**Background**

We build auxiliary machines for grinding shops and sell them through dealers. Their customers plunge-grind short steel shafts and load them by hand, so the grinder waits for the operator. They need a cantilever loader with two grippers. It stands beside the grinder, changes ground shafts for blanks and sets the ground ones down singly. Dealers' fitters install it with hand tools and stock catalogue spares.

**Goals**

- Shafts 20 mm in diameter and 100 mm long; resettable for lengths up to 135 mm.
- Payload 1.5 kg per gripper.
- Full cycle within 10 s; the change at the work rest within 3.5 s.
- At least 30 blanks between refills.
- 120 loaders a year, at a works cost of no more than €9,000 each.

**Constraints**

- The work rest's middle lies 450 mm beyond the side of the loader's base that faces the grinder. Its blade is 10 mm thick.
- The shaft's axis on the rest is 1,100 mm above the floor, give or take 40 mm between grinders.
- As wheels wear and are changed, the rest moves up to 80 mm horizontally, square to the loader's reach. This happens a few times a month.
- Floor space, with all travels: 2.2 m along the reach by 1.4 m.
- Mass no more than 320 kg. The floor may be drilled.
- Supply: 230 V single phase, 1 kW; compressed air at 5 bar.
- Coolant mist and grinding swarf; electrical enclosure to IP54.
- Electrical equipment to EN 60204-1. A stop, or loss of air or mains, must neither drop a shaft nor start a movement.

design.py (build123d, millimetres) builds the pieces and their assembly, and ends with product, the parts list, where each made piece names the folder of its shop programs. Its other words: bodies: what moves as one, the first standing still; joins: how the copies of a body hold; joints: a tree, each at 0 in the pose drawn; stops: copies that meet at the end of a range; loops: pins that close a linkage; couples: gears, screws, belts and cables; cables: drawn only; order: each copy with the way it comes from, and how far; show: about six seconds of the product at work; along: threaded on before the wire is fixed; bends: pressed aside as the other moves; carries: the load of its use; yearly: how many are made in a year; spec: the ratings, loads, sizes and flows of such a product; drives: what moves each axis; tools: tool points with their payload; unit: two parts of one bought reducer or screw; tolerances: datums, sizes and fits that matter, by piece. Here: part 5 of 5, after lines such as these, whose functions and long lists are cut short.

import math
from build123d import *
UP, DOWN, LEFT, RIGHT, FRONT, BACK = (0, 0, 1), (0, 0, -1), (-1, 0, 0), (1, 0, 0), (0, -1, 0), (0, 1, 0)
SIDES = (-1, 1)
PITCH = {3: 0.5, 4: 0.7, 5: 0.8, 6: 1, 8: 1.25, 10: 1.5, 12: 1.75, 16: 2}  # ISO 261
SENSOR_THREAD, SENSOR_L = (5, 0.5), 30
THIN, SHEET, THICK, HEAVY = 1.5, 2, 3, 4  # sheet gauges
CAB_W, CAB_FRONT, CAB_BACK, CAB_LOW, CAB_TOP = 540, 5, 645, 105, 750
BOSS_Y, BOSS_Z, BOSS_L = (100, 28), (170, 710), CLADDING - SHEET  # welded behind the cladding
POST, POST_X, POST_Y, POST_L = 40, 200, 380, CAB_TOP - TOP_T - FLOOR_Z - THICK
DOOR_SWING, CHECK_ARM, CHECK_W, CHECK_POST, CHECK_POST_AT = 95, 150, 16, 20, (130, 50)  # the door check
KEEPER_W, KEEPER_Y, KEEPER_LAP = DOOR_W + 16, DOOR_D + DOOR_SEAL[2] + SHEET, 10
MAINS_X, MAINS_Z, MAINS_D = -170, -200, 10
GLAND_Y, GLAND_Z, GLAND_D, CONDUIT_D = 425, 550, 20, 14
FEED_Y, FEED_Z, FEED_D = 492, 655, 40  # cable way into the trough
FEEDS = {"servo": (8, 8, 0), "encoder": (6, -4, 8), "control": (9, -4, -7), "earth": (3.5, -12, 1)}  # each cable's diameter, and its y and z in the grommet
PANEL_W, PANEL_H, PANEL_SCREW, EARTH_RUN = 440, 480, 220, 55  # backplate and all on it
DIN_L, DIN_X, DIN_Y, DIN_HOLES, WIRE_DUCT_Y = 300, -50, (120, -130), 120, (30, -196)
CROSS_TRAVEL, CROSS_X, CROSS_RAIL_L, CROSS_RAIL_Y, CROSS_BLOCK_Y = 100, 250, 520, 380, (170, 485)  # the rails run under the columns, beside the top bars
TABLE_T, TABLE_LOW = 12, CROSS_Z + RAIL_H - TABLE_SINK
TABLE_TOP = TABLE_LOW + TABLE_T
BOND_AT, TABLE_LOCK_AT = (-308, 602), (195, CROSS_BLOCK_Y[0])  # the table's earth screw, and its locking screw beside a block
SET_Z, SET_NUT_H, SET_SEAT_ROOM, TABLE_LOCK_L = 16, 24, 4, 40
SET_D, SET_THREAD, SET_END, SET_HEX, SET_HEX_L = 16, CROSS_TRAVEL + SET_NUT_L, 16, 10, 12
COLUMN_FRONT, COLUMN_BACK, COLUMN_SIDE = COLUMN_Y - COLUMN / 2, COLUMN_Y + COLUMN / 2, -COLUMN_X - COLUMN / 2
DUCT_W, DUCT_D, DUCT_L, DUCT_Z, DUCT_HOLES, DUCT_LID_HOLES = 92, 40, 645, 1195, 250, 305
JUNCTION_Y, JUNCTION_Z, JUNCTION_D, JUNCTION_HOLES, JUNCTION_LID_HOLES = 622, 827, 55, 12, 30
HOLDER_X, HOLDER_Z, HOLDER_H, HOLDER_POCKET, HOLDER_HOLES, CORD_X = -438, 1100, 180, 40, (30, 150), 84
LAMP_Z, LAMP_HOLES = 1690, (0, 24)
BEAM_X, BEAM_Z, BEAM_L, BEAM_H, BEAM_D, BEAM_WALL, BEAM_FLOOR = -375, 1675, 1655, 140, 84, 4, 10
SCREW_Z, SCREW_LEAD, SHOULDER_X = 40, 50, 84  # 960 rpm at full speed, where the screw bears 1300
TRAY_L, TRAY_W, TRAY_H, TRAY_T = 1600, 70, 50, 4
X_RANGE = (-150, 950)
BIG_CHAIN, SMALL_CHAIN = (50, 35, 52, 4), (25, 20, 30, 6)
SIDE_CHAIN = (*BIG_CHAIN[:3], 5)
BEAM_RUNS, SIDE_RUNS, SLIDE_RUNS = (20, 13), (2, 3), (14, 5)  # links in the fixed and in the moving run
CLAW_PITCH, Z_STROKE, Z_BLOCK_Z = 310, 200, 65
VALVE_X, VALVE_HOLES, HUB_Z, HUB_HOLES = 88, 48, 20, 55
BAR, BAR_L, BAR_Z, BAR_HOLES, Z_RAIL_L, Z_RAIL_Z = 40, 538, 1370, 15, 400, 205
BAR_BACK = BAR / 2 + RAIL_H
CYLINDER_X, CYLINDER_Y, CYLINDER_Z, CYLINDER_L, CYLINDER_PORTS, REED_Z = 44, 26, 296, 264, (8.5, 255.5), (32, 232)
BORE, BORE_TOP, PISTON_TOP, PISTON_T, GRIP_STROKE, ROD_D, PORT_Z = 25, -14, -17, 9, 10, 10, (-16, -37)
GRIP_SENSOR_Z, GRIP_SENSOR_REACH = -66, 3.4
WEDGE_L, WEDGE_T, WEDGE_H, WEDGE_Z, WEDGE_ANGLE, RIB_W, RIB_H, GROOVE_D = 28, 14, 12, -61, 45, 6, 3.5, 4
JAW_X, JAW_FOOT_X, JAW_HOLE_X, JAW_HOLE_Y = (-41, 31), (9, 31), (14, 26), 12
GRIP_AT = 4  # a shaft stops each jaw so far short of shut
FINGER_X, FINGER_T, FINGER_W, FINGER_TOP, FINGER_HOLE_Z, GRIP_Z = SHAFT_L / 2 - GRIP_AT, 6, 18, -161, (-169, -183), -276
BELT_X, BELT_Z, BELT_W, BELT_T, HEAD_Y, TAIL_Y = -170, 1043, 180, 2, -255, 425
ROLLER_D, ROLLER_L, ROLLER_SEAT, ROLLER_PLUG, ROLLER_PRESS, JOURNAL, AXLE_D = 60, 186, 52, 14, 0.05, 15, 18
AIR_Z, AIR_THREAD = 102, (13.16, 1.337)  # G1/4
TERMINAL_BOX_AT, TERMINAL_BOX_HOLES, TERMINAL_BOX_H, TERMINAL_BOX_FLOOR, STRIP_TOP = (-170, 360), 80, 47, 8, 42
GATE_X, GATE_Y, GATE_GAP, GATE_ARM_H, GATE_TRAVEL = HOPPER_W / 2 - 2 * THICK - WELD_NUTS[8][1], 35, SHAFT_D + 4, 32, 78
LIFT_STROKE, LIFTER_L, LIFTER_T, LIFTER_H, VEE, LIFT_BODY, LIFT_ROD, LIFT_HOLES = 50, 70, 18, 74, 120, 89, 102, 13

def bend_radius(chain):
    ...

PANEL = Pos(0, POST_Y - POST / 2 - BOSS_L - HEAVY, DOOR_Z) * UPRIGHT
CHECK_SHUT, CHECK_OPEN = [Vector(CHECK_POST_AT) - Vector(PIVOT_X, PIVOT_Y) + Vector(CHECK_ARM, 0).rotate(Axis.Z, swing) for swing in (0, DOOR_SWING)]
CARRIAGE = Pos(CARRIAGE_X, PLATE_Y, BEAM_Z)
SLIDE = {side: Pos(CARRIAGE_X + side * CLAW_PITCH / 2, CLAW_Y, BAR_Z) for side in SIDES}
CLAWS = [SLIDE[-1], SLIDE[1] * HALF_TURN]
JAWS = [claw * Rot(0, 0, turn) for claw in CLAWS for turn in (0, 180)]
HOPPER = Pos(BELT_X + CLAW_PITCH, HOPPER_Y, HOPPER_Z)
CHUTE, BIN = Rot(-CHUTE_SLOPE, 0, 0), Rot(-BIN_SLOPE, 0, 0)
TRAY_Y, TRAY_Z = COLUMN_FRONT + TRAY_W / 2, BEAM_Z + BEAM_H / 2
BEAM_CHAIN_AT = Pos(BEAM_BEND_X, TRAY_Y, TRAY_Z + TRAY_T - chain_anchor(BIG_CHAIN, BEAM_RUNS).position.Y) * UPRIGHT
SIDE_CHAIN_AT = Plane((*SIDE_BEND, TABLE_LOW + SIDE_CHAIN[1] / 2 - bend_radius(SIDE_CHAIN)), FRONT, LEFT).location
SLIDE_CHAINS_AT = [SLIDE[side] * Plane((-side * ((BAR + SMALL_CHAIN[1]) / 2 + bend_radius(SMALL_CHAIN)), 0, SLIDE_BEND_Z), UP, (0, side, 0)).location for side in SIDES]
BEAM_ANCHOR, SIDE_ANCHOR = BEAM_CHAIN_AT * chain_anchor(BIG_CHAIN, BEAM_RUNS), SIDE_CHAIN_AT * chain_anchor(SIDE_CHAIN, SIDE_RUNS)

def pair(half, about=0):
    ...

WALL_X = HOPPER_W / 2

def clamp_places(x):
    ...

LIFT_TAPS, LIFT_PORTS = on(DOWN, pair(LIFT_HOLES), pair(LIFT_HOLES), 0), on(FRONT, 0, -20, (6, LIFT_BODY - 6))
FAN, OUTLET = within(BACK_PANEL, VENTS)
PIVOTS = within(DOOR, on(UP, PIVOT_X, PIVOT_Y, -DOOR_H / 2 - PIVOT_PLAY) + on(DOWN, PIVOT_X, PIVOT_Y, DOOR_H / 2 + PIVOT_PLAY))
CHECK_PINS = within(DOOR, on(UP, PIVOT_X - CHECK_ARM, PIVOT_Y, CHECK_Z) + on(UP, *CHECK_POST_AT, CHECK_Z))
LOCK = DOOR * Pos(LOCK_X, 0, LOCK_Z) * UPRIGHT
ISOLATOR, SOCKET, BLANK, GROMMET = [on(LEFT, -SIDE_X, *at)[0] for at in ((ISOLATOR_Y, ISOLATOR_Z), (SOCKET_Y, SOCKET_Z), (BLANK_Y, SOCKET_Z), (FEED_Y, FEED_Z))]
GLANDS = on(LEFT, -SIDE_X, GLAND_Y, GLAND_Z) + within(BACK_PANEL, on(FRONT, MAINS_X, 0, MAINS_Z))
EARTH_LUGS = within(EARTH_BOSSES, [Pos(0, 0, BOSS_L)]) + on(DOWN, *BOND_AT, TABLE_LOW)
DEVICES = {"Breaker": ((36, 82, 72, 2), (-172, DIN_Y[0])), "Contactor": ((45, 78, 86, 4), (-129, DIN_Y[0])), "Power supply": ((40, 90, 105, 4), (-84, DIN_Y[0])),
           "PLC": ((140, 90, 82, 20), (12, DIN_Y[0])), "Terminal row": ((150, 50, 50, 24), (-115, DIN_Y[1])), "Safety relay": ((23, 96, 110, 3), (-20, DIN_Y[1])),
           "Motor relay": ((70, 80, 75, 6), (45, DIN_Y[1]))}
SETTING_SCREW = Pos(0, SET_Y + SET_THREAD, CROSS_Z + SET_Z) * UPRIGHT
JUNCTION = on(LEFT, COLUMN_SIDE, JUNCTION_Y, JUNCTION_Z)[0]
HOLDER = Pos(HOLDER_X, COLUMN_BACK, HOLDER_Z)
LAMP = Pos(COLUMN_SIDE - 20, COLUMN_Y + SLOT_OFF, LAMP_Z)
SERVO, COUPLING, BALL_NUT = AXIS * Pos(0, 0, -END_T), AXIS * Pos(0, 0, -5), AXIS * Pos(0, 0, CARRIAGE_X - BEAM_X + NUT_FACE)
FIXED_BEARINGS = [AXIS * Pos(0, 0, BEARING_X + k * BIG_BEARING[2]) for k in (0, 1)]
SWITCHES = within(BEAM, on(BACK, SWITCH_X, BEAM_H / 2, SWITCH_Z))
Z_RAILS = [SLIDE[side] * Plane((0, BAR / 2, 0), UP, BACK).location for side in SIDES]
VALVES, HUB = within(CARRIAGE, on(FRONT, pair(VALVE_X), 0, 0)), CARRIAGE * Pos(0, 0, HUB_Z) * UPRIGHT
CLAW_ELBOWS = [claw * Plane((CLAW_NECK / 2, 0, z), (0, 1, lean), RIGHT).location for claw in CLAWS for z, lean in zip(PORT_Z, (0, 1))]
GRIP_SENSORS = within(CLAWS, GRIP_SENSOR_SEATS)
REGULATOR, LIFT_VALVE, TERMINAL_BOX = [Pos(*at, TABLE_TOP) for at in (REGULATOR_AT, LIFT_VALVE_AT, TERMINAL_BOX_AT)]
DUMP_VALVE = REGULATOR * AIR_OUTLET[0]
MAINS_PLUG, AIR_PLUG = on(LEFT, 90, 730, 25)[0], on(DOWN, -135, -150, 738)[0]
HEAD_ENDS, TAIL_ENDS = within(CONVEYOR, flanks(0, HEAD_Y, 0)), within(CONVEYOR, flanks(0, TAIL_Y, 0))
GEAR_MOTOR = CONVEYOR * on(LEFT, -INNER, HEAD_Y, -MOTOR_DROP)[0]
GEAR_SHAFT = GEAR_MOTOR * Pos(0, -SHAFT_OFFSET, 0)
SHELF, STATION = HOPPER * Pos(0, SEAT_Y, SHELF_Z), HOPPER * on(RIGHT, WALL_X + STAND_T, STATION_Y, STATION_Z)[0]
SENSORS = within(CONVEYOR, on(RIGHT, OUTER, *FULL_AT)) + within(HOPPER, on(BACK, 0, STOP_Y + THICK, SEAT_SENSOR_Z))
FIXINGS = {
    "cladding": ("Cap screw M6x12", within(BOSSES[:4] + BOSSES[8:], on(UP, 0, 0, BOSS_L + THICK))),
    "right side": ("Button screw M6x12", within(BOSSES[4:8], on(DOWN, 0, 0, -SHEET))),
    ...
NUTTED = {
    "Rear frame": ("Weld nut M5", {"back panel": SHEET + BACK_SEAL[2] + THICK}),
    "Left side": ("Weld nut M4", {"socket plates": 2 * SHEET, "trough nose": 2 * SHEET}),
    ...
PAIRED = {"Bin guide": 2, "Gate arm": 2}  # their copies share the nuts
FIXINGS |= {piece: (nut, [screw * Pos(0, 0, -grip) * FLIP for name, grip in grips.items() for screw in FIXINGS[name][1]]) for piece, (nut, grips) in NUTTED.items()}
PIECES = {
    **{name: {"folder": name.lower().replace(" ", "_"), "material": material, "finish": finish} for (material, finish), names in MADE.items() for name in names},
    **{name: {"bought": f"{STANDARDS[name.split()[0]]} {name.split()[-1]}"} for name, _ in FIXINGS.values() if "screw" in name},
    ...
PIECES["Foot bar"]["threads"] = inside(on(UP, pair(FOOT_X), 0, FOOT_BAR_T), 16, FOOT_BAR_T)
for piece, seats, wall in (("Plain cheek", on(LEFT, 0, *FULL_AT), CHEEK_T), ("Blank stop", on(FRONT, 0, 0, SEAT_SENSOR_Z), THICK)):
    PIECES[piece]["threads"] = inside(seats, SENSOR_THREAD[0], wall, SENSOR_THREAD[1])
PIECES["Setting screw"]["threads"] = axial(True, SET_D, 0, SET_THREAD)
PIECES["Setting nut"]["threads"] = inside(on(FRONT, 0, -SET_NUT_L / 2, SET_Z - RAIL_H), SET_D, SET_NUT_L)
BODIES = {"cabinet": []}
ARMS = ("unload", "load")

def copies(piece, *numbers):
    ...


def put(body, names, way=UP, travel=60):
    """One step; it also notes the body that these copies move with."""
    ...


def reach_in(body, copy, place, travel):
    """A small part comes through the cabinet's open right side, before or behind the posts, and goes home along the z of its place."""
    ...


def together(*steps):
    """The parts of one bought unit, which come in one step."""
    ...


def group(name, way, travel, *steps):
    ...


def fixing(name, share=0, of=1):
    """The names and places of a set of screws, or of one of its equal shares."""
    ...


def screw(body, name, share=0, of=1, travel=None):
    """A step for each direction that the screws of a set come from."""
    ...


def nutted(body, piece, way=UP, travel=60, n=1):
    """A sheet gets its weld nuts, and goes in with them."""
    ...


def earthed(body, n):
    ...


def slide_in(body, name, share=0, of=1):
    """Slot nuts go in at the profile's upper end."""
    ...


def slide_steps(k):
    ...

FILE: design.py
def gate_arm_steps(n):
    outboard = (LEFT, RIGHT)[n - 1]
    return group(f"gate arm {n}", outboard, 20, put("layer gate", copies("Gate arm", n)), put("layer gate", [nut for nut, _ in fixing("Gate arm", n - 1, 2)], outboard))


BOSS_SEATS = {"Left side-1": (1, 2, 3, 4), "Rear frame-1": (5, 6), "Front frame-1": (7, 8), "Plinth-1": (9, 10), "Cabinet post-1": (11, 12), "Cabinet post-2": (13, 14)}
ORDER = sum([
    # The cabinet is welded, milled and coated; it is fitted out through its open right side, door opening and back
    put("cabinet", copies("Foot bar", 1, 2)), put("cabinet", "Cabinet floor"), put("cabinet", copies("Cabinet post", 1, 2) + ["Check post-1", "Earth boss-2"]),
    put("cabinet", copies("Weld boss", 11, 12, 13, 14), FRONT),
    group("front", FRONT, 200, put("cabinet", "Front frame"), put("cabinet", copies("Pivot lug", 1, 2), BACK, 200), put("cabinet", "Door keeper", BACK, 200)),
    put("cabinet", copies("Top bar", 1, 2), BACK),
    nutted("cabinet", "Rear frame", BACK, 200), put("cabinet", "Top plate"), put("cabinet", copies("Weld boss", 5, 6, 7, 8), RIGHT), screw("cabinet", "holding holes"),
    group("left side", LEFT, 60, nutted("cabinet", "Left side"), put("cabinet", copies("Weld boss", 1, 2, 3, 4) + ["Earth boss-3"], RIGHT), earthed("cabinet", 3), put("cabinet", "Side gasket", RIGHT),
          put("cabinet", "Isolator body", RIGHT), put("cabinet", "Isolator plate", LEFT), screw("cabinet", "isolator"), put("isolator", "Isolator knob", LEFT),
          put("cabinet", ["Grinder socket-1", "Blanking plate-1", "Conduit gland-1"], LEFT), screw("cabinet", "socket plates"), put("cabinet", copies("Panel nut", 2), RIGHT),
          group("trough", LEFT, 60, nutted("cabinet", "Chain trough"), put("cabinet", "Trough nose", UP, 130), put("cabinet", "Side chain anchor", UP, 130), screw("cabinet", "side anchor")),
          screw("cabinet", "trough"), screw("cabinet", "trough nose"), put("cabinet", "Trough grommet", LEFT, 30)),
    group("plinth", FRONT, 60, put("cabinet", "Plinth"), put("cabinet", copies("Weld boss", 9, 10), BACK)),
    *[reach_in("cabinet", copy, place, 20) for copy, place in fixing("cladding")],
    reach_in("cabinet", "Earth lug-2", EARTH_LUGS[1], 20), reach_in("cabinet", *fixing("earth")[1], 20),
    *[group(f"foot {n}", DOWN, 90, put("cabinet", copies("Levelling foot", n)), put("cabinet", copies("Foot nut", n), UP, 100)) for n in (1, 2, 3, 4)],
    put("cabinet", "Door gasket", FRONT),
    put("door check", "Door check", [(0, 0, 20), (-80, 0, 0), (0, -300, 0)]), reach_in("cabinet", "Check sleeve-2", CHECK_PINS[1], 25), reach_in("cabinet", "Pivot screw-4", CHECK_PINS[1], 25),
    group("backplate", [(0, -2, 0), (CAB_W, 0, 0)], None,
          put("cabinet", "Backplate"), put("cabinet", "Earth boss", FRONT), put("cabinet", copies("Device rail", 1, 2) + copies("Wire duct", 1, 2) + ["Mains filter-1", "Servo drive-1"], FRONT),
          screw("cabinet", "device rails"), earthed("cabinet", 1), screw("cabinet", "servo drive"), put("cabinet", [f"{device}-1" for device in DEVICES], FRONT),
          put("cabinet", copies("Board standoff", 1, 2, 3, 4), FRONT), put("cabinet", "Relay board", FRONT), screw("cabinet", "relay board")),
    screw("cabinet", "backplate"),
    group("door", FRONT, 60, put("door", "Door"), put("door", ["Check lug-1", "Earth boss-4"], BACK), earthed("door", 4),
          together(put("door", "Lock housing", FRONT), put("latch", "Lock lever")), put("door", "Panel nut", BACK)),
    *[reach_in("cabinet", f"Pivot screw-{k + 1}", pivot, 30) for k, pivot in enumerate(PIVOTS)], reach_in("latch", "Lock tongue-1", LOCK * Pos(0, 0, -KEEPER_Y), -20),
    reach_in("door", "Check sleeve-1", CHECK_PINS[0], 25), reach_in("door", "Pivot screw-3", CHECK_PINS[0], 25),
    group("right side", RIGHT, 60, put("cabinet", "Right side"), put("cabinet", copies("Side gasket", 2), LEFT)), screw("cabinet", "right side"),
    group("back", BACK, 90, put("cabinet", "Back panel"), put("cabinet", "Back gasket", FRONT), put("cabinet", "Mains gland", BACK), put("cabinet", copies("Panel nut", 3), FRONT),
          put("cabinet", ["Filter fan-1", "Inlet mat-1"], BACK, 90), put("cabinet", ["Outlet filter-1", "Outlet mat-1"], BACK), screw("cabinet", "vents")),
    screw("cabinet", "back panel"),
    # Cross slide and columns
    put("cabinet", copies("Cross rail", 1, 2)), screw("cabinet", "cross rails"), put("table", copies("Cross block", 1, 2, 3, 4), BACK, CROSS_RAIL_L),

    group("setting screw", UP, 60, put("setting screw", "Setting screw"), put("table", "Setting nut", FRONT, 80), put("cabinet", copies("Setting block", 1), FRONT), put("cabinet", copies("Setting block", 2), BACK)),
    screw("cabinet", "setting blocks"),
    group("table", UP, 60, put("table", "Cross table"), put("table", copies("Column", 1, 2)), screw("table", "columns"), put("table", "Chain plate", DOWN), screw("table", "chain plate")),
    screw("table", "table"), screw("table", "setting nut"), screw("table lock", "table lock"), earthed("table", 5),
    *[slide_in("table", name) for name in ("angles", "beam brackets", "junction box", "duct", "holder", "lamp")], put("table", copies("Column cap", 1, 2)),
    put("table", copies("Column angle", 1, 2), FRONT), screw("table", "angles to table"), screw("table", "angles"),
    put("table", "Side chain", [(0, 0, 50), (0, -30, 0), (0, 0, 200)]), screw("table", "side chain"),
    # The carriage's axis is built and tried on a bench; its saddle is tightened last, with the nut at the fixed bearing
    put("table", copies("Beam bracket", 1, 2), RIGHT), screw("table", "beam brackets"),
    group("beam", FRONT, 100,
          put("table", "Beam"), put("table", copies("Beam rail", 1, 2), FRONT), screw("table", "beam rails"), put("carriage", copies("Beam block", 1, 2, 3, 4), LEFT, 560),
          put("table", copies("Tray arm", 1, 2, 3), BACK), screw("table", "tray arms"), put("table", copies("Limit switch", 1, 2, 3)), screw("table", "limit switches"),
          screw("table", "bearing dowels"),
          group("ball screw", FRONT, 120,
                together(put("ball screw", "Ball screw"), put("carriage", "Ball nut")), put("carriage", "Nut housing", RIGHT, BEAM_L), screw("carriage", "ball nut"),
                group("fixed end", LEFT, 100, put("table", "Bearing block"),
                      *[together(put("table", copies("Fixed bearing outer", n), LEFT), put("ball screw", copies("Fixed bearing inner", n))) for n in (2, 1)],
                      put("table", "Bearing retainer", LEFT), screw("table", "retainer"), put("table", copies("Buffer", 1, 2), RIGHT)),
                put("ball screw", "Bearing nut", LEFT), put("ball screw", "Coupling", LEFT),
                together(put("table", "Tip bearing outer", RIGHT), put("ball screw", "Tip bearing inner")), put("ball screw", "Tip circlip", RIGHT)),
          screw("table", "bearing block"),
          group("motor end", LEFT, 60, put("table", "Motor plate"), screw("table", "end dowels", 0, 2)),
          group("tip", RIGHT, 60, put("table", "Tip plate"), put("table", copies("Buffer", 3, 4), LEFT), screw("table", "end dowels", 1, 2)), screw("table", "end plates"),
          together(put("table", "Servo", LEFT), put("ball screw", "Servo shaft")), screw("table", "servo"), screw("ball screw", "coupling"),
          group("saddle", FRONT, 60, put("carriage", "Saddle"), screw("carriage", "housing dowels")), screw("carriage", "nut housing"), screw("carriage", "saddle"),
          put("table", "Cover strip", FRONT), screw("table", "cover strip")),
    screw("table", "beam"),
    # Hopper and lifter
    put("table", ["Left stand-1", "Right stand-1"]), screw("table", "stands"),
    together(put("table", "Station box", RIGHT), put("table", "Station button")), screw("table", "stop station"),
    group("lifter", UP, 240, together(put("table", "Lift cylinder"), put("lifter", "Lift rod")), put("lifter", "Lifter block"), screw("lifter", "lifter"),
          nutted("table", "Lifter shelf", DOWN), screw("table", "lift cylinder"), put("table", copies("Lift throttle", 1, 2), FRONT)),
    group("chute", UP, 60, nutted("table", "Hopper chute"), *[nutted("table", guide, UP, 130) + screw("table", guide.lower()) for guide in ("Left guide", "Right guide")]),
    group("bin", FRONT, 60, nutted("table", "Hopper bin"), *[nutted("table", "Bin guide", BIN.z_axis.direction, 130, n) for n in (1, 2)], screw("table", "bin guides")),
    group("stop", UP, 100, nutted("table", "Blank stop"), put("table", copies("Work sensor", 2), BACK)),
    *[screw("table", name) for name in ("shelf", "chute", "bin", "stop")],
    group("gate", UP, 100, put("layer gate", "Layer gate"), gate_arm_steps(1), gate_arm_steps(2)),
    put("layer gate", copies("Clamp collar", 1, 2), LEFT, 20), put("layer gate", copies("Clamp collar", 3, 4), RIGHT, 20), screw("layer gate", "gate clamps"),
    put("table", "Gate bridge", UP, 100), screw("table", "bridge on bin"), screw("table", "bridge on chute"),
    # Conveyor
    put("table", copies("Pedestal leg", 1, 2) + ["Air regulator-1", "Lift valve-1", "Terminal box-1"]),
    *[screw("table", name) for name in ("legs", "regulator", "lift valve", "terminal box")], put("table", "Dump valve", BACK, 20),
    put("table", "Terminal strip"), screw("table", "terminal strip"), put("table", "Terminal lid"), screw("table", "terminal lid"),
    group("conveyor", UP, 100,
          nutted("table", "Drive cheek"), put("table", "Shroud strip", LEFT), together(put("table", "Flange housing", RIGHT), put("head roller", "Flange insert")), screw("table", "flange units", 0, 2),
          group("head roller", RIGHT, 100, put("head roller", "Roller tube"), put("head roller", "Drive stub", LEFT), put("head roller", "Plain stub", RIGHT)),
          group("tail roller", RIGHT, 60, put("tail roller", copies("Roller tube", 2)), put("tail roller", copies("Tail hub", 1), LEFT), put("tail roller", copies("Tail hub", 2), RIGHT),
                together(put("tail roller", "Tail bearing outer", LEFT), put("table", "Tail bearing inner")), put("table", "Tail axle", RIGHT, 240),
                together(put("tail roller", copies("Tail bearing outer", 2), RIGHT), put("table", copies("Tail bearing inner", 2))),
                put("table", copies("Circlip", 1), LEFT), put("table", copies("Circlip", 2), RIGHT)),
          nutted("table", "Belt bed", [(0, 12, 0), (260, 0, 0)]), put("table", copies("Conveyor tie", 1, 2), RIGHT), screw("table", "standoffs"), screw("table", "ties", 0, 2),
          put("table", "Conveyor belt", RIGHT, 240),
          group("plain cheek", RIGHT, 60, nutted("table", "Plain cheek"), together(put("table", copies("Flange housing", 2), LEFT), put("head roller", copies("Flange insert", 2))),
                screw("table", "flange units", 1, 2), put("table", "Work sensor", RIGHT)),
          screw("table", "ties", 1, 2), screw("table", "bed"), screw("table", "take-up"),
          together(put("table", "Gear motor", RIGHT), put("conveyor drive", "Gear motor shaft")), screw("table", "gear motor"), put("head roller", "Key", BACK, 20),
          put("conveyor drive", "Pulley", LEFT), put("head roller", copies("Pulley", 2), LEFT), screw("conveyor drive", "pulleys", 0, 2), screw("head roller", "pulleys", 1, 2),
          put("table", "Toothed belt", LEFT),  # with the motor pushed up in its slots
          put("table", "Belt baffle", LEFT), screw("table", "baffle"),
          put("table", "Head cover", FRONT, 90), put("table", "Tail cover", BACK), screw("table", "end covers")),
    screw("table", "drive cheek"), screw("table", "plain cheek"), put("table", "Conveyor shroud", LEFT), screw("table", "shroud"), screw("table", "shroud front"),
    # Carriage with both slides
    group("carriage", [(0, -8, 0), (0, 0, 400)], None,
          put("carriage", "Carriage plate"), screw("carriage", "ear dowels"), put("carriage", copies("Cylinder bracket", 1, 2) + ["Chain post-1"], FRONT), screw("carriage", "brackets"),
          put("carriage", copies("Slide chain anchor", 1, 2), FRONT), screw("carriage", "slide anchors"),
          put("carriage", copies("Valve block", 1, 2) + ["Signal hub-1"], FRONT), screw("carriage", "valves and hub"), slide_steps(0), slide_steps(1),
          put("carriage", ["Switch flag-1", "Chain driver-1"], BACK), screw("carriage", "flag and driver")),
    screw("carriage", "carriage"),
    # Cable ways and covers
    put("table", "Chain tray", BACK, 150), screw("table", "tray"),
    *[put(body, copies("Beam chain anchor", k + 1)) + screw(body, "beam anchors", k, 2) for k, body in enumerate(("table", "carriage"))], put("chain bend", "Beam chain", RIGHT, TRAY_L),
    nutted("table", "Duct base", LEFT), put("table", "Junction box", LEFT), put("table", "Junction grommet", FRONT, 20), screw("table", "duct"), screw("table", "junction box"),
    put("table", ["Duct lid-1", "Junction lid-1"], LEFT), screw("table", "duct lid"), screw("table", "junction lid"),
    together(put("table", "Lamp stalk", LEFT), put("table", "Lamp lens")), screw("table", "lamp"),
    group("hood", LEFT, 220, nutted("table", "Motor hood"), put("table", "Hood back", BACK), put("table", "Hood grommet", BACK)), screw("table", "hood"),
    put("table", "Hood lid", FRONT), screw("table", "hood lid"),
    put("table", "Pendant holder", BACK), screw("table", "holder"), together(put("table", "Pendant", UP, 220), put("table", "Stop button")),
    put("carriage", "Carriage cover", FRONT, 180), screw("carriage", "cover"), put("cabinet", "Mains plug", BACK), put("table", "Air plug", FRONT),
], [])


# ---------------------------------------------------------------- Cables and air lines

RUBBER, CONTROL, EARTH, HOSE = "black rubber", "grey plastic", "green plastic", "black plastic"


def cable(d, finish, *runs, radius=None):
    """A run is a body and its corners. Corners are bent to 3.5 diameters, to `radius`, or to their own fourth number, as far as their legs allow."""
    corners = [(body, Vector(tuple(corner)[:3]), (*corner, radius or 3.5 * d)[3]) for body, *run in runs for corner in run]
    legs = [b[1] - a[1] for a, b in zip(corners, corners[1:])]
    ways = [leg.normalized() for leg in legs]
    turns = [0, *[math.tan(math.radians(a.get_angle(b)) / 2) for a, b in zip(ways, ways[1:])], 0]
    through = []
    for k, (body, corner, wanted) in enumerate(corners):
        if turns[k] < 0.01:
            through.append([body, corner, ways[max(k - 1, 0)]])
            continue
        setback = turns[k] * min(wanted, *[0.98 * legs[j].length / (turns[j] + turns[j + 1]) for j in (k - 1, k)])
        through += [[body, corner - ways[k - 1] * setback, ways[k - 1]], [body, corner + ways[k] * setback, ways[k]]]
    return {"d": d, "finish": finish, "through": through}


def spots(place, *corners):
    return [(*(place * Pos(*corner[:3])).position, *corner[3:]) for corner in corners]


def in_chain(place, chain, runs, lane):
    """From the fixed end of a drag chain round its bend to the moving end."""
    radius = bend_radius(chain)
    return spots(place, (-runs[0] * chain[0], -radius, lane), (radius, -radius, lane, radius), (radius, radius, lane, radius), (-runs[1] * chain[0], radius, lane))


def wired(d, finish, height, start, duct_y, end):
    """From one device along the backplate to another; an end is a device and the x of its terminal."""
    ends = [(x, DEVICES[name][1][1] + math.copysign(DEVICES[name][0][1] / 2, duct_y - DEVICES[name][1][1]), height) for name, x in (start, end)]
    return cable(d, finish, ("cabinet", *spots(PANEL, ends[0], (start[1], duct_y, height), (end[1], duct_y, height), ends[1])))


def to_table(name, finish, lane, inside_run, table_run):
    """Back past the backplate, out through the grommet and along the side chain."""
    chain, (d, along, up) = in_chain(SIDE_CHAIN_AT, SIDE_CHAIN, SIDE_RUNS, lane), FEEDS[name]
    (x, _, low), y, z = chain[0], FEED_Y + along, FEED_Z + up
    behind = (inside_run[-1][0], y, inside_run[-1][2])
    return cable(d, finish, ("cabinet", *inside_run, behind, (-POST_X, y, z), (x, y, z), (x, FEED_Y - 42, low), *chain[:2]), ("table", *chain[2:], *table_run(x, chain[3][2])))


def to_carriage(d, finish, lane, table_run, end):
    """Up the duct, into the tray, along the beam chain and down behind the cover."""
    chain = in_chain(BEAM_CHAIN_AT, BIG_CHAIN, BEAM_RUNS, lane)
    (_, y, low), high, (x, rise_y, _) = chain[0], chain[3][2], table_run[-1]
    return cable(d, finish, ("table", *table_run, (x, rise_y, 1620), (BEAM_X - 40, y, 1700), (BEAM_X - 40, y, low), chain[0]),
                 ("chain bend", *chain[1:3]), ("carriage", chain[3], (end[0], y, high), (*end[:2], high), end))


def slide_lines(k):
    """The tubes and leads of one slide, its corners measured from the carriage with x outboard."""
    side, slide = SIDES[k], f"{ARMS[k]} slide"

    def here(*corners):
        return spots(CARRIAGE, *[(side * x, y, z) for x, y, z in corners])

    x, y, z = CLAW_PITCH / 2 + CYLINDER_X, CYLINDER_Y - BAR_BACK, BAR_Z + CYLINDER_Z - BEAM_Z
    lines = [cable(4, RUBBER, ("carriage", *here((15, -6, HUB_Z), (VALVE_X - 28, -6, HUB_Z))))]
    for port, front, turn, spout in ((14, -95, 40, CYLINDER_PORTS[0] + 16), (-14, -105, 90, CYLINDER_PORTS[1] - 16)):
        lines.append(cable(6, HOSE, ("carriage", *here((VALVE_X + 10, -50, port), (VALVE_X + 10, front, port), (x, front, turn), (x, y - 28, turn), (x, y - 28, z + spout)))))
    for reed, socket, front, level in zip(REED_Z, (HUB_Z - 24 + 12 * side, HUB_Z + 24 + 12 * side), (-62, -72), (50, 70)):
        lines.append(cable(3, RUBBER, ("carriage", *here((x + 4, y - 16, z + reed), (x + 15, y - 16, z + reed), (x + 15, front, z + reed), (x + 15, front, level),
                                                         (x + 15, -116, level), (0, -116, socket), (0, -17, socket)))))
    for port, lane, elbow in zip((-14, 14), pair(5), CLAW_ELBOWS[2 * k:]):
        chain, front = in_chain(SLIDE_CHAINS_AT[k], SMALL_CHAIN, SLIDE_RUNS, lane), -78 - port / 4
        lines.append(cable(4, HOSE, ("carriage", *here((VALVE_X - 10, -50, port), (VALVE_X - 10, front, port), (VALVE_X - 10, front, -132)), (*chain[0][:2], BEAM_Z - 132), chain[0]),
                           (slide, *chain[1:], (*chain[3][:2], BAR_Z + 70), *spots(elbow, (0, 40, 9), (0, 16, 9)))))
    for lane, level, sensor in zip(pair(9), (-30, -20), GRIP_SENSORS[2 * k:]):
        chain, tail = in_chain(SLIDE_CHAINS_AT[k], SMALL_CHAIN, SLIDE_RUNS, lane), SENSOR_L - GRIP_SENSOR_REACH
        lines.append(cable(3, RUBBER, ("carriage", *here((15, -6, level), (75 + level, -6, level), (75 + level, -6, -132)), (*chain[0][:2], BEAM_Z - 132), chain[0]),
                           (slide, *chain[1:], (*chain[3][:2], BAR_Z + 90), *spots(sensor, (0, 90, tail + 15), (0, 0, tail + 15), (0, 0, tail)))))
    return lines


UPPER_DUCT, LOWER_DUCT, RISER_X, STRIP_Z = *WIRE_DUCT_Y, COLUMN_SIDE - DUCT_D / 2, JUNCTION_Z + 6
CABLES = [
    # Mains, earth and 24 V in the cabinet
    cable(MAINS_D, RUBBER, ("cabinet", *spots(MAINS_PLUG, (0, 0, 0), (0, 0, -80)), *spots(GLANDS[1], (0, 0, 83), (0, 0, -107)), *spots(ISOLATOR, (0, 272, -27), (0, 29, -27)))),
    cable(7, RUBBER, ("cabinet", *spots(ISOLATOR, (0, -29, -27), (0, -90, -27)), *spots(PANEL, (-245, 200, 30), (-180, 200, 30), (-180, 161, 30)))),
    cable(6, RUBBER, ("cabinet", *spots(PANEL, (-180, 79, 14), (-180, UPPER_DUCT, 14), (115, UPPER_DUCT, 14), (115, -35, 14), (160, -35, 14), (160, -70, 14)))),
    cable(6, RUBBER, ("cabinet", *spots(PANEL, (160, -150, 14), (160, LOWER_DUCT, 14), (-180, LOWER_DUCT, 14), (-180, -155, 14)))),
    cable(3.5, EARTH, ("cabinet", *spots(PANEL, (-140, -155, BOSS_L + 2.8)), *spots(EARTH_LUGS[0], (-40, 0, 2.8), (-18, 0, 2.8)))),
    *[cable(3.5, EARTH, ("cabinet", *spots(PANEL, (x, -147, 35), (x, -147, EARTH_RUN)), *spots(lug, (-reach, 0, 2.8), (-18, 0, 2.8))))
      for lug, x, reach in zip(EARTH_LUGS[1:], (-170, -184), (50, 45))],
    cable(3.5, EARTH, ("cabinet", *spots(PANEL, (-48, -147, 35), (-48, -147, EARTH_RUN), (-48, -225, EARTH_RUN), (160, -225, 130)), (190, 130, 240)),
          ("door", *spots(EARTH_LUGS[3], (-50, 0, 60), (-50, 0, 2.8), (-18, 0, 2.8))), radius=25),
    cable(4, CONTROL, ("cabinet", *spots(PANEL, (-20, -178, 60), (-20, -200, 60), (-232, -200, 60)), *spots(SOCKET, (10, 75, -50), (10, 10, -50), (10, 10, -25)))),
    wired(6, RUBBER, 22, ("Terminal row", -180), UPPER_DUCT, ("Contactor", -140)),
    wired(6, RUBBER, 30, ("Terminal row", -160), UPPER_DUCT, ("Power supply", -100)),
    wired(6, RUBBER, 22, ("Contactor", -120), UPPER_DUCT + 8, ("Motor relay", 40)),
    wired(6, RUBBER, 22, ("Motor relay", 40), LOWER_DUCT, ("Terminal row", -100)),
    cable(7, RUBBER, ("cabinet", *spots(PANEL, (-140, 159, 30), (-140, 205, 30), (145, 205, 200), (145, 100, 200), (145, 100, 172)))),
    wired(4, CONTROL, 30, ("Power supply", -80), 185, ("PLC", -40)),
    wired(4, CONTROL, 32, ("Power supply", -80), UPPER_DUCT, ("Safety relay", -20)),
    wired(4, CONTROL, 37, ("Safety relay", -20), UPPER_DUCT, ("Contactor", -120)),
    wired(4, CONTROL, 29, ("Safety relay", -20), LOWER_DUCT, ("Terminal row", -60)),
    wired(4, CONTROL, 36, ("Safety relay", -20), LOWER_DUCT, ("Terminal row", -80)),
    wired(4, CONTROL, 44, ("Safety relay", -20), UPPER_DUCT, ("PLC", 40)),
    cable(4, CONTROL, ("cabinet", *spots(PANEL, (-12, -82, 60), (-12, -45, 60), (190, -45, 60), (190, -45, 200), (178, 80, 200), (178, 80, 172)))),
    wired(4, CONTROL, 30, ("PLC", 20), UPPER_DUCT, ("Motor relay", 60)),
    cable(4, CONTROL, ("cabinet", *spots(PANEL, (-92, 165, 40), (-92, 262, 40), (-160, 262, -257)), *spots(FAN, (100, -50, -49), (62, -50, -49)))),
    wired(6, CONTROL, 22, ("PLC", 0), UPPER_DUCT, ("Terminal row", -120)),
    cable(6, CONTROL, ("cabinet", *spots(PANEL, (60, 165, 30), (60, 190, 30), (172, 190, 200), (172, 100, 200), (172, 100, 172)))),
    cable(5, CONTROL, ("cabinet", *spots(PANEL, (-40, 75, 14), (-40, -12, 14)))),
    cable(5, CONTROL, ("cabinet", *spots(PANEL, (-50, -68, 14), (-50, -88, 14), (-235, -88, 14)), *spots(SOCKET, (0, 75, -50), (0, 0, -50), (0, 0, -25)))),
    # Servo power, encoder, control cable and the table's earth, by the side chain
    to_table("servo", RUBBER, 12, spots(PANEL, (145, 40, 172), (145, 40, 215), (120, 262, 215)),
             lambda x, z: [(x, 545, z), (RISER_X - 8, 545, 860), (RISER_X - 8, 545, 1535), *spots(SERVO, (100, 48, -158), (-12, 48, -158), (-12, 48, -100))]),
    to_table("encoder", RUBBER, 1, spots(PANEL, (172, 38, 172), (172, 38, 215), (150, 262, 215)),
             lambda x, z: [(x, 535, z), (RISER_X, 535, 860), (RISER_X, 535, 1535), *spots(SERVO, (85, 44, -148), (11, 44, -148), (11, 44, -122))]),
    to_table("control", RUBBER, -11, spots(PANEL, (-140, -105, 22), (-140, -50, 22), (-140, -50, 90), (-255, -50, 90)),
             lambda x, z: [(x, 505, z), *spots(JUNCTION, (-68, 0, 20), (-36, 0, 20))]),
    to_table("earth", EARTH, -4.2, spots(PANEL, (-160, -105, 22), (-160, -62, 22), (-160, -62, 75), (-243, -62, 75)),
             lambda x, z: [(x, BOND_AT[1], z), *spots(EARTH_LUGS[4], (-28, 0, 2.8), (-18, 0, 2.8))]),
    # Up the column: carriage cable, air, limit switches and lamp
    to_carriage(9, RUBBER, -9, [(RISER_X - 8, 592, STRIP_Z), (RISER_X - 8, 592, 900), (RISER_X - 8, 576, 1000)], spots(HUB, (0, HUB_HOLES + 7, 7))[0]),
    to_carriage(8, HOSE, 9, [*spots(DUMP_VALVE, (0, 0, 40), (0, 0, 95)), (RISER_X + 8, 400, 850), (RISER_X + 8, 562, 850)], spots(VALVES[1], (0, VALVE_HOLES + 6, 11))[0]),
    *[cable(3.5, RUBBER, ("table", *spots(switch, (0, 10, 4), (0, 30 + 5 * k, 4)), (BEAM_X - 6 - 4 * k, 485 + 5 * k, TRAY_Z + 4), (BEAM_X - 6 - 4 * k, 605, TRAY_Z + 4),
                          (BEAM_X - 6 - 4 * k, 605, 1660), (RISER_X + 8 - 4 * k, 605, 1560), (RISER_X + 8 - 4 * k, 605, STRIP_Z))) for k, switch in enumerate(SWITCHES)],
    cable(5, RUBBER, ("table", *spots(LAMP, (0, 0, 270), (0, 0, STRIP_Z - LAMP_Z)))),
    # On the carriage
    cable(8, HOSE, ("carriage", *spots(VALVES[1], (0, -VALVE_HOLES - 6, 11), (0, -150, 11)), *spots(VALVES[0], (0, -150, 11), (0, -VALVE_HOLES - 6, 11))), radius=80),
    *slide_lines(0), *slide_lines(1),
    # Conduits that hang free: cabinet to pedestal, pendant, gear motor, lifter's sensors, air supply
    cable(CONDUIT_D, RUBBER, ("cabinet", *spots(PANEL, (-190, DIN_Y[1], 20), (-245, DIN_Y[1], 20)), *spots(GLANDS[0], (0, 232, -40), (0, 0, -75, 50), (0, 0, 115, 75)), (-425, 470, 700)),
          ("table", (-420, 478, 890), (-350, 370, 985), (-360, 145, 965, 52), (-150, 145, 965), *spots(TERMINAL_BOX, (20, 0, 175, 108), (20, 0, STRIP_TOP))), radius=150),
    cable(CONDUIT_D, RUBBER, ("table", *spots(HOLDER, (CORD_X, HOLDER_POCKET / 2, -30), (CORD_X, HOLDER_POCKET / 2, -75)), (-490, 635, 790), (-470, 590, 685), (-470, 490, 745), (-460, 370, 850),
                       (-320, 360, 925), *spots(TERMINAL_BOX, (-20, 0, 140, 70), (-20, 0, STRIP_TOP))), radius=150),
    cable(16, CONTROL, ("table", *spots(GEAR_MOTOR, (0, 82, -133), (0, 150, -133)), (-40, -375, 770), (150, -320, 770), (240, -190, 770), (60, -60, 790),
                               *spots(TERMINAL_BOX, (58, -340, 22, 60), (58, -14, 22))), radius=150),
    cable(12, RUBBER, ("table", *spots(TERMINAL_BOX, (0, -14, 36), (0, -280, 36)), (-60, -110, 815), (30, -310, 680), (125, -230, 655), (70, -60, 735), (140, 20, 815),
                       *spots(SHELF, (0, -110, -55), (0, -100, 45), (0, -20, 45))), radius=100),
    cable(10, HOSE, ("table", *spots(REGULATOR, (0, -20, AIR_Z), (0, -170, AIR_Z)), (-345, 15, 820), (-370, -90, 790), (-290, -180, 775), *spots(AIR_PLUG, (0, 0, -36), (0, 0, 0))), radius=100),
    # In the pedestal: pressure switch, dump valve, lift valve, work sensors and the second stop button
    cable(3, RUBBER, ("table", *spots(REGULATOR, (-28, 16, AIR_Z), (-28, 45, AIR_Z)), *spots(TERMINAL_BOX, (-58, -100, 25), (-58, -14, 25)))),
    cable(4, RUBBER, ("table", *spots(DUMP_VALVE, (0, -35, 35), (0, -35, 58)), *spots(TERMINAL_BOX, (-20, -62, 25), (-20, -14, 25)))),
    cable(6, HOSE, ("table", *spots(DUMP_VALVE, (20, 0, 25), (73, 0, 25)), *spots(LIFT_VALVE, (8, 85, 11), (8, VALVE_HOLES + 6, 11)))),
    cable(5, RUBBER, ("table", *spots(STATION, (46, -20, 25), (100, -20, 25)), *spots(HOPPER, (124, 140, -100), (124, 328, -215), (-140, 328, -215)),
                      *spots(TERMINAL_BOX, (160, 14, 25), (64, 14, 25)))),
    cable(4, RUBBER, ("table", *spots(LIFT_VALVE, (-10, VALVE_HOLES + 6, 8), (-10, 90, 8)), *spots(TERMINAL_BOX, (20, -55, 12), (20, -14, 12)))),
    *[cable(4, HOSE, ("table", *spots(LIFT_VALVE, (0, y, 50), (0, y, z - TABLE_TOP), (210, y, z - TABLE_TOP)), *spots(SHELF * port, (-70, 0, 9), (-16, 0, 9))))
      for y, port in zip((14, -14), LIFT_PORTS) for z in [(SHELF * port).position.Z]],
    cable(3, RUBBER, ("table", *spots(SENSORS[0], (0, 0, SENSOR_L - THICK), (0, 0, 40), (0, -95, 40)), *spots(TERMINAL_BOX, (140, -10, 196), (140, -10, 25), (64, -10, 25)))),
    cable(3, RUBBER, ("table", *spots(SENSORS[1], (0, 0, SENSOR_L - THICK), (0, 0, 55)), *spots(TERMINAL_BOX, (CLAW_PITCH, 55, 25), (50, 55, 25), (50, 14, 25)))),
]

# ---------------------------------------------------------------- Product

def joint(name, kind, parent, child, place, axis, limits=None, **more):
    return {"name": name, "type": kind, "on": parent, "moves": child, "at": place.position, "axis": axis, **({"range": limits} if limits else {}), **more}


def step(seconds, **moves):
    return {"move": {name.replace("_", " "): value for name, value in moves.items()}, "seconds": seconds}


AIR = 0.5  # MPa
PUSH, PULL = round(AIR * math.pi / 4 * BORE ** 2), round(AIR * math.pi / 4 * (BORE ** 2 - ROD_D ** 2))  # bore 25, rod 10: slides lift and claws shut by pulling
THRUST = round(2390 * 2 * math.pi * 0.9 / SCREW_LEAD)  # from the servo's 2.39 N m
PICK, GRINDER = BELT_X - SLIDE[-1].position.X, 860  # the carriage's stations
PLUG_Z = (ROLLER_L - ROLLER_PLUG) / 2  # the middle of a roller's press fit

product = {
    "name": "Cantilever dual-gripper grinder loader",
    "yearly": 120,
    "pieces": PIECES,
    "bodies": BODIES,
    "joins": [
        # Arc seams, stud and projection welds, before coating
        *[[a, b, "weld"] for n, frame in ((1, "Front frame-1"), (2, "Rear frame-1")) for a, b in (
            (f"Foot bar-{n}", frame), (f"Foot bar-{n}", "Cabinet floor-1"), (frame, "Top plate-1"), (f"Cabinet post-{n}", "Cabinet floor-1"),
            (f"Cabinet post-{n}", "Top plate-1"), (f"Pivot lug-{n}", "Front frame-1"), (frame, "Cabinet floor-1"), (f"Gate arm-{n}", "Layer gate-1"))],
        *[[bar, seat, "weld"] for bar in copies("Top bar", 1, 2) for seat in ("Front frame-1", "Rear frame-1", "Top plate-1")],
        *[[f"Weld boss-{n}", seat, "weld"] for seat, bosses in BOSS_SEATS.items() for n in bosses],
        *[[f"Earth boss-{n}", f"{piece}-1", "weld"] for n, piece in enumerate(("Backplate", "Cabinet floor", "Left side", "Door"), 1)],
        *[[nut, f"{piece}-{k + 1}", "weld"] for piece in NUTTED for k in range(PAIRED.get(piece, 1)) for nut, _ in fixing(piece, k, PAIRED.get(piece, 1))],
        ["Check lug-1", "Door-1", "weld"], ["Check post-1", "Cabinet floor-1", "weld"], ["Shroud strip-1", "Drive cheek-1", "weld"],
        ["Door keeper-1", "Front frame-1", "weld"], ["Trough nose-1", "Chain trough-1", "weld"], ["Hood back-1", "Motor hood-1", "weld"],
        ["Door gasket-1", "Door keeper-1", "glue"], ["Side gasket-1", "Left side-1", "glue"], ["Side gasket-2", "Right side-1", "glue"], ["Back gasket-1", "Back panel-1", "glue"],
        *[[plug, f"Roller tube-{n}", "press"] for plug, n in (("Drive stub-1", 1), ("Plain stub-1", 1), ("Tail hub-1", 2), ("Tail hub-2", 2))],
        *[[f"{a}-{n}", f"{b}-{n}", "press"] for n in (1, 2) for a, b in (("Tail bearing outer", "Tail hub"), ("Column cap", "Column"))],
        *[[f"Dowel-{2 * k + n}", f"{piece}-1", "press"] for k, piece in enumerate(("Motor plate", "Tip plate", "Beam", "Saddle", "Carriage plate")) for n in (1, 2)],
        *[[f"{device}-1", f"Device rail-{DIN_Y.index(at[1]) + 1}", "snap"] for device, (_, at) in DEVICES.items()],
        *[[f"Reed switch-{n}", f"Slide cylinder-{(n + 1) // 2}", "snap"] for n in (1, 2, 3, 4)],
        ["Tip circlip-1", "Ball screw-1", "snap"], ["Circlip-1", "Tail axle-1", "snap"], ["Circlip-2", "Tail axle-1", "snap"],
        ["Pendant-1", "Pendant holder-1", "rests"],
    ],
    "joints": [
        joint("setting screw", "hinge", "cabinet", "setting screw", SETTING_SCREW, FRONT, (0, 360 * CROSS_TRAVEL / PITCH[SET_D]), after={"table lock": 360}),
        joint("cross slide", "slide", "cabinet", "table", Pos(CROSS_X, CROSS_RAIL_Y, TABLE_LOW), BACK, (0, CROSS_TRAVEL), after={"table lock": 360}),
        joint("table lock", "screw", "table", "table lock", Pos(*TABLE_LOCK_AT, TABLE_TOP), UP, (0, 360 * TABLE_LOCK_L / PITCH[8]), pitch=PITCH[8], comes_out=True),  # it bears on the top plate
        joint("carriage", "slide", "table", "carriage", BALL_NUT, RIGHT, X_RANGE, after={f"{arm} slide": Z_STROKE for arm in ARMS}),
        joint("chain bend", "slide", "table", "chain bend", BEAM_ANCHOR, RIGHT, [end / 2 for end in X_RANGE]),
        joint("ball screw", "hinge", "table", "ball screw", FIXED_BEARINGS[1], RIGHT),
        *[joint(f"{arm} slide", "slide", "carriage", f"{arm} slide", Pos(0, 0, BEAM_Z - BAR_Z) * rail, UP, (0, Z_STROKE)) for arm, rail in zip(ARMS, Z_RAILS)],
        *[joint(f"{arm} claw", "slide", f"{arm} slide", f"{arm} piston", claw * Pos(0, 0, PISTON_TOP), DOWN, (0, GRIP_STROKE)) for arm, claw in zip(ARMS, CLAWS)],
        *[joint(f"{ARMS[j // 2]} jaw {j % 2 + 1}", "slide", f"{ARMS[j // 2]} slide", f"{ARMS[j // 2]} jaw {j % 2 + 1}", jaw * Pos(0, JAW_HOLE_Y, WEDGE_Z), jaw.x_axis.direction, (0, GRIP_STROKE))
          for j, jaw in enumerate(JAWS)],
        joint("lifter", "slide", "table", "lifter", SHELF * Pos(0, 0, LIFT_BODY), UP, (0, LIFT_STROKE), after={"load slide": Z_STROKE}),
        joint("layer gate", "slide", "table", "layer gate", HOPPER * clamp_places(WALL_X)[0], BIN.y_axis.direction, (0, GATE_TRAVEL), holds_by=["Clamp collar-1", "Hopper bin-1"]),
        joint("conveyor", "hinge", "table", "conveyor drive", GEAR_SHAFT, RIGHT),
        joint("head roller", "hinge", "table", "head roller", HEAD_ENDS[0], RIGHT),
        joint("tail roller", "hinge", "table", "tail roller", TAIL_ENDS[0], RIGHT),
        joint("door", "hinge", "cabinet", "door", PIVOTS[0], UP, (0, DOOR_SWING), after={"latch": 90}),
        joint("door check", "hinge", "door", "door check", CHECK_PINS[0], UP),
        joint("latch", "hinge", "door", "latch", LOCK, BACK, (0, 90), holds_by=["Lock housing-1", "Lock lever-1"]),
        joint("isolator", "hinge", "cabinet", "isolator", ISOLATOR, LEFT, (0, 90), holds_by=["Isolator body-1", "Isolator knob-1"]),
    ],
    "stops": [{"joint": "door", "at": 0, "between": ["Door-1", "Door gasket-1"]}, {"joint": "door", "at": DOOR_SWING, "between": ["Door check-1", "Pivot screw-4"]},
              *[{"joint": f"{arm} slide", "at": 0, "between": [f"Stop dog-{n}", f"Shock absorber-{n}"]} for n, arm in enumerate(ARMS, 1)],
              *[{"joint": "cross slide", "at": at, "between": ["Setting nut-1", f"Setting block-{n}"]} for n, at in ((1, 0), (2, CROSS_TRAVEL))]],
    "loops": [{"between": [f"{ARMS[j // 2]} jaw {j % 2 + 1}", f"{ARMS[j // 2]} piston"], "type": "slot", "at": (jaw * Pos(0, WEDGE_T / 2 + RIB_H / 2, WEDGE_Z)).position, "axis": BACK,
               "along": (jaw * Rot(0, -WEDGE_ANGLE, 0)).x_axis.direction} for j, jaw in enumerate(JAWS)]
    + [{"between": ["door check", "cabinet"], "type": "slot", "at": CHECK_PINS[1].position, "axis": UP, "along": CHECK_SHUT.normalized()}],
    "couples": [
        {"follows": "cross slide", "drive": "setting screw", "ratio": PITCH[SET_D] / 360, "between": ["Setting nut-1", "Setting screw-1"]},
        {"follows": "ball screw", "drive": "carriage", "ratio": -360 / SCREW_LEAD, "between": ["Ball screw-1", "Ball nut-1"], "unit": True},
        {"follows": "chain bend", "drive": "carriage", "ratio": 0.5, "between": ["Beam chain-1", "Beam chain anchor-2"]},  # a rolling chain's bend goes half as far as its end
        {"follows": "head roller", "drive": "conveyor", "between": ["Pulley-2", "Pulley-1"], "belt": "Toothed belt-1"},
        {"follows": "tail roller", "drive": "head roller", "between": ["Roller tube-2", "Roller tube-1"], "belt": "Conveyor belt-1"},
    ],
    "bends": [["Door gasket-1", "Door-1"]],
    "tolerances": {  # stubs and hubs are 0.02 to 0.08 tight in their rollers
        "Roller tube": {"features": [{"at": [ROLLER_SEAT / 2, 0, z], "size": "JS7"} for z in pair(PLUG_Z)]},
        **{plug: {"features": [{"at": [(ROLLER_SEAT + ROLLER_PRESS) / 2, 0, PLUG_Z], "size": "js7"}]} for plug in ("Drive stub", "Plain stub", "Tail hub")},
    },

    "drives": [
        {"joint": "carriage", "by": ["Servo-1", "Servo shaft-1"], "rated": THRUST, "peak": 3 * THRUST, "speed": 800},  # every ramp, the quick stop too, is 5 m/s2
        *[{"joint": f"{arm} slide", "by": [f"Slide cylinder-{k + 1}", f"Slide rod-{k + 1}"], "rated": PULL, "peak": PULL, "speed": 400} for k, arm in enumerate(ARMS)],
        *[{"joint": f"{arm} claw", "by": [f"Claw body-{k + 1}", f"Claw piston-{k + 1}"], "rated": PULL, "peak": PULL, "speed": 40} for k, arm in enumerate(ARMS)],
        {"joint": "lifter", "by": ["Lift cylinder-1", "Lift rod-1"], "rated": PUSH, "peak": PUSH, "speed": 150},
        {"joint": "conveyor", "by": ["Gear motor-1", "Gear motor shaft-1"], "rated": 13, "peak": 15, "speed": 280},
    ],
    "carries": [{"on": ["Hopper bin-1"], "newtons": 250}],  # a full layer of 92 N, and a box of blanks set down on it
    "tools": [{"on": f"Claw body-{k + 1}", "at": (claw * Pos(0, 0, GRIP_Z)).position, "payload_kg": 1.5} for k, claw in enumerate(CLAWS)],
    # 230 V, 6 A (peak 14 A), from the mains cord through isolator, C10 breaker and filter; the contactor passes it to the servo drive and the motor relay
    #   servo, 5.1 A (peak 15 A): servo drive, power cable 4 x 1.5 mm2; its encoder: servo drive, screened encoder cable
    #   gear motor, 0.9 A: motor relay, lead 4 x 0.75 mm2 in the pedestal's conduit
    # 24 V, 2.5 A, from the power supply
    #   four cylinder sensors and four grip sensors: PLC, control cable to the junction box, carriage cable to the signal hub
    #   three limit switches and the lamp: PLC, their leads to the junction box
    #   lift sensors, pressure switch, both work sensors and the pendant: PLC, the pedestal's conduit
    #   motor relay's coil: PLC, its own lead. Cabinet fan, 0.2 A: its own lead
    #   grinder: relay board, 50 mA, lead to the socket on the left side
    # 24 V behind the safety relay's instant contacts, 0.7 A, by its own lead to the terminal row
    #   dump valve and lift valve: PLC, the pedestal's conduit; four carriage valves: PLC, control cable and carriage cable
    # Stop circuit, two channels in series through the pendant's button, the button at the hopper, and the socket (the grinder's stop and a guard switch)
    #   at once, the safety relay cuts all six valves, orders the servo drive's quick stop, tells the PLC and halts the grinder, each by its own lead
    #   0.5 s later it turns the servo's torque off and drops the contactor; without mains, the drive's dynamic brake stops the carriage
    # Air, 0.5 MPa, from the filter regulator through the dump valve to the three valve blocks. A stop, or the isolator, vents it and starts no stroke:
    #   check valves shut both ends of the slides' and the lifter's cylinders and hold them where they are, and springs keep the shafts in the claws
    "cables": CABLES,
    "order": ORDER,  # screws on moving links, and the pistons' threads, go in with medium thread locker
    "show": [
        step(0.5, unload_slide=Z_STROKE, load_slide=Z_STROKE),
        step(0.4, carriage=PICK, lifter=LIFT_STROKE, load_claw=GRIP_STROKE, unload_claw=GRIP_STROKE),
        step(0.5, load_slide=0), step(0.15, load_claw=GRIP_AT), step(0.5, load_slide=Z_STROKE, lifter=0),
        step(1.4, carriage=GRINDER),
        step(0.5, unload_slide=0), step(0.15, unload_claw=GRIP_AT), step(0.5, unload_slide=Z_STROKE),
        step(0.6, carriage=GRINDER - CLAW_PITCH),
        step(0.5, load_slide=0), step(0.15, load_claw=GRIP_STROKE), step(0.5, load_slide=Z_STROKE),
        step(1, carriage=PICK),
        step(0.5, unload_slide=0), step(0.15, unload_claw=GRIP_STROKE), step(0.7, unload_slide=Z_STROKE, conveyor=190),
    ],
    "spec": {
        "grams": 250000,
        "volts": 230, "watts": 1000, "ip": 54,  # the cabinet's
        "flows": [{"of": "air", "bar": 10 * AIR, "in": spots(claw, (22, 0, z))[0], "out": spots(claw, (6.2, 0, z + 0.5))[0], "bore": 2} for claw in CLAWS for z in PORT_Z],
    },
}
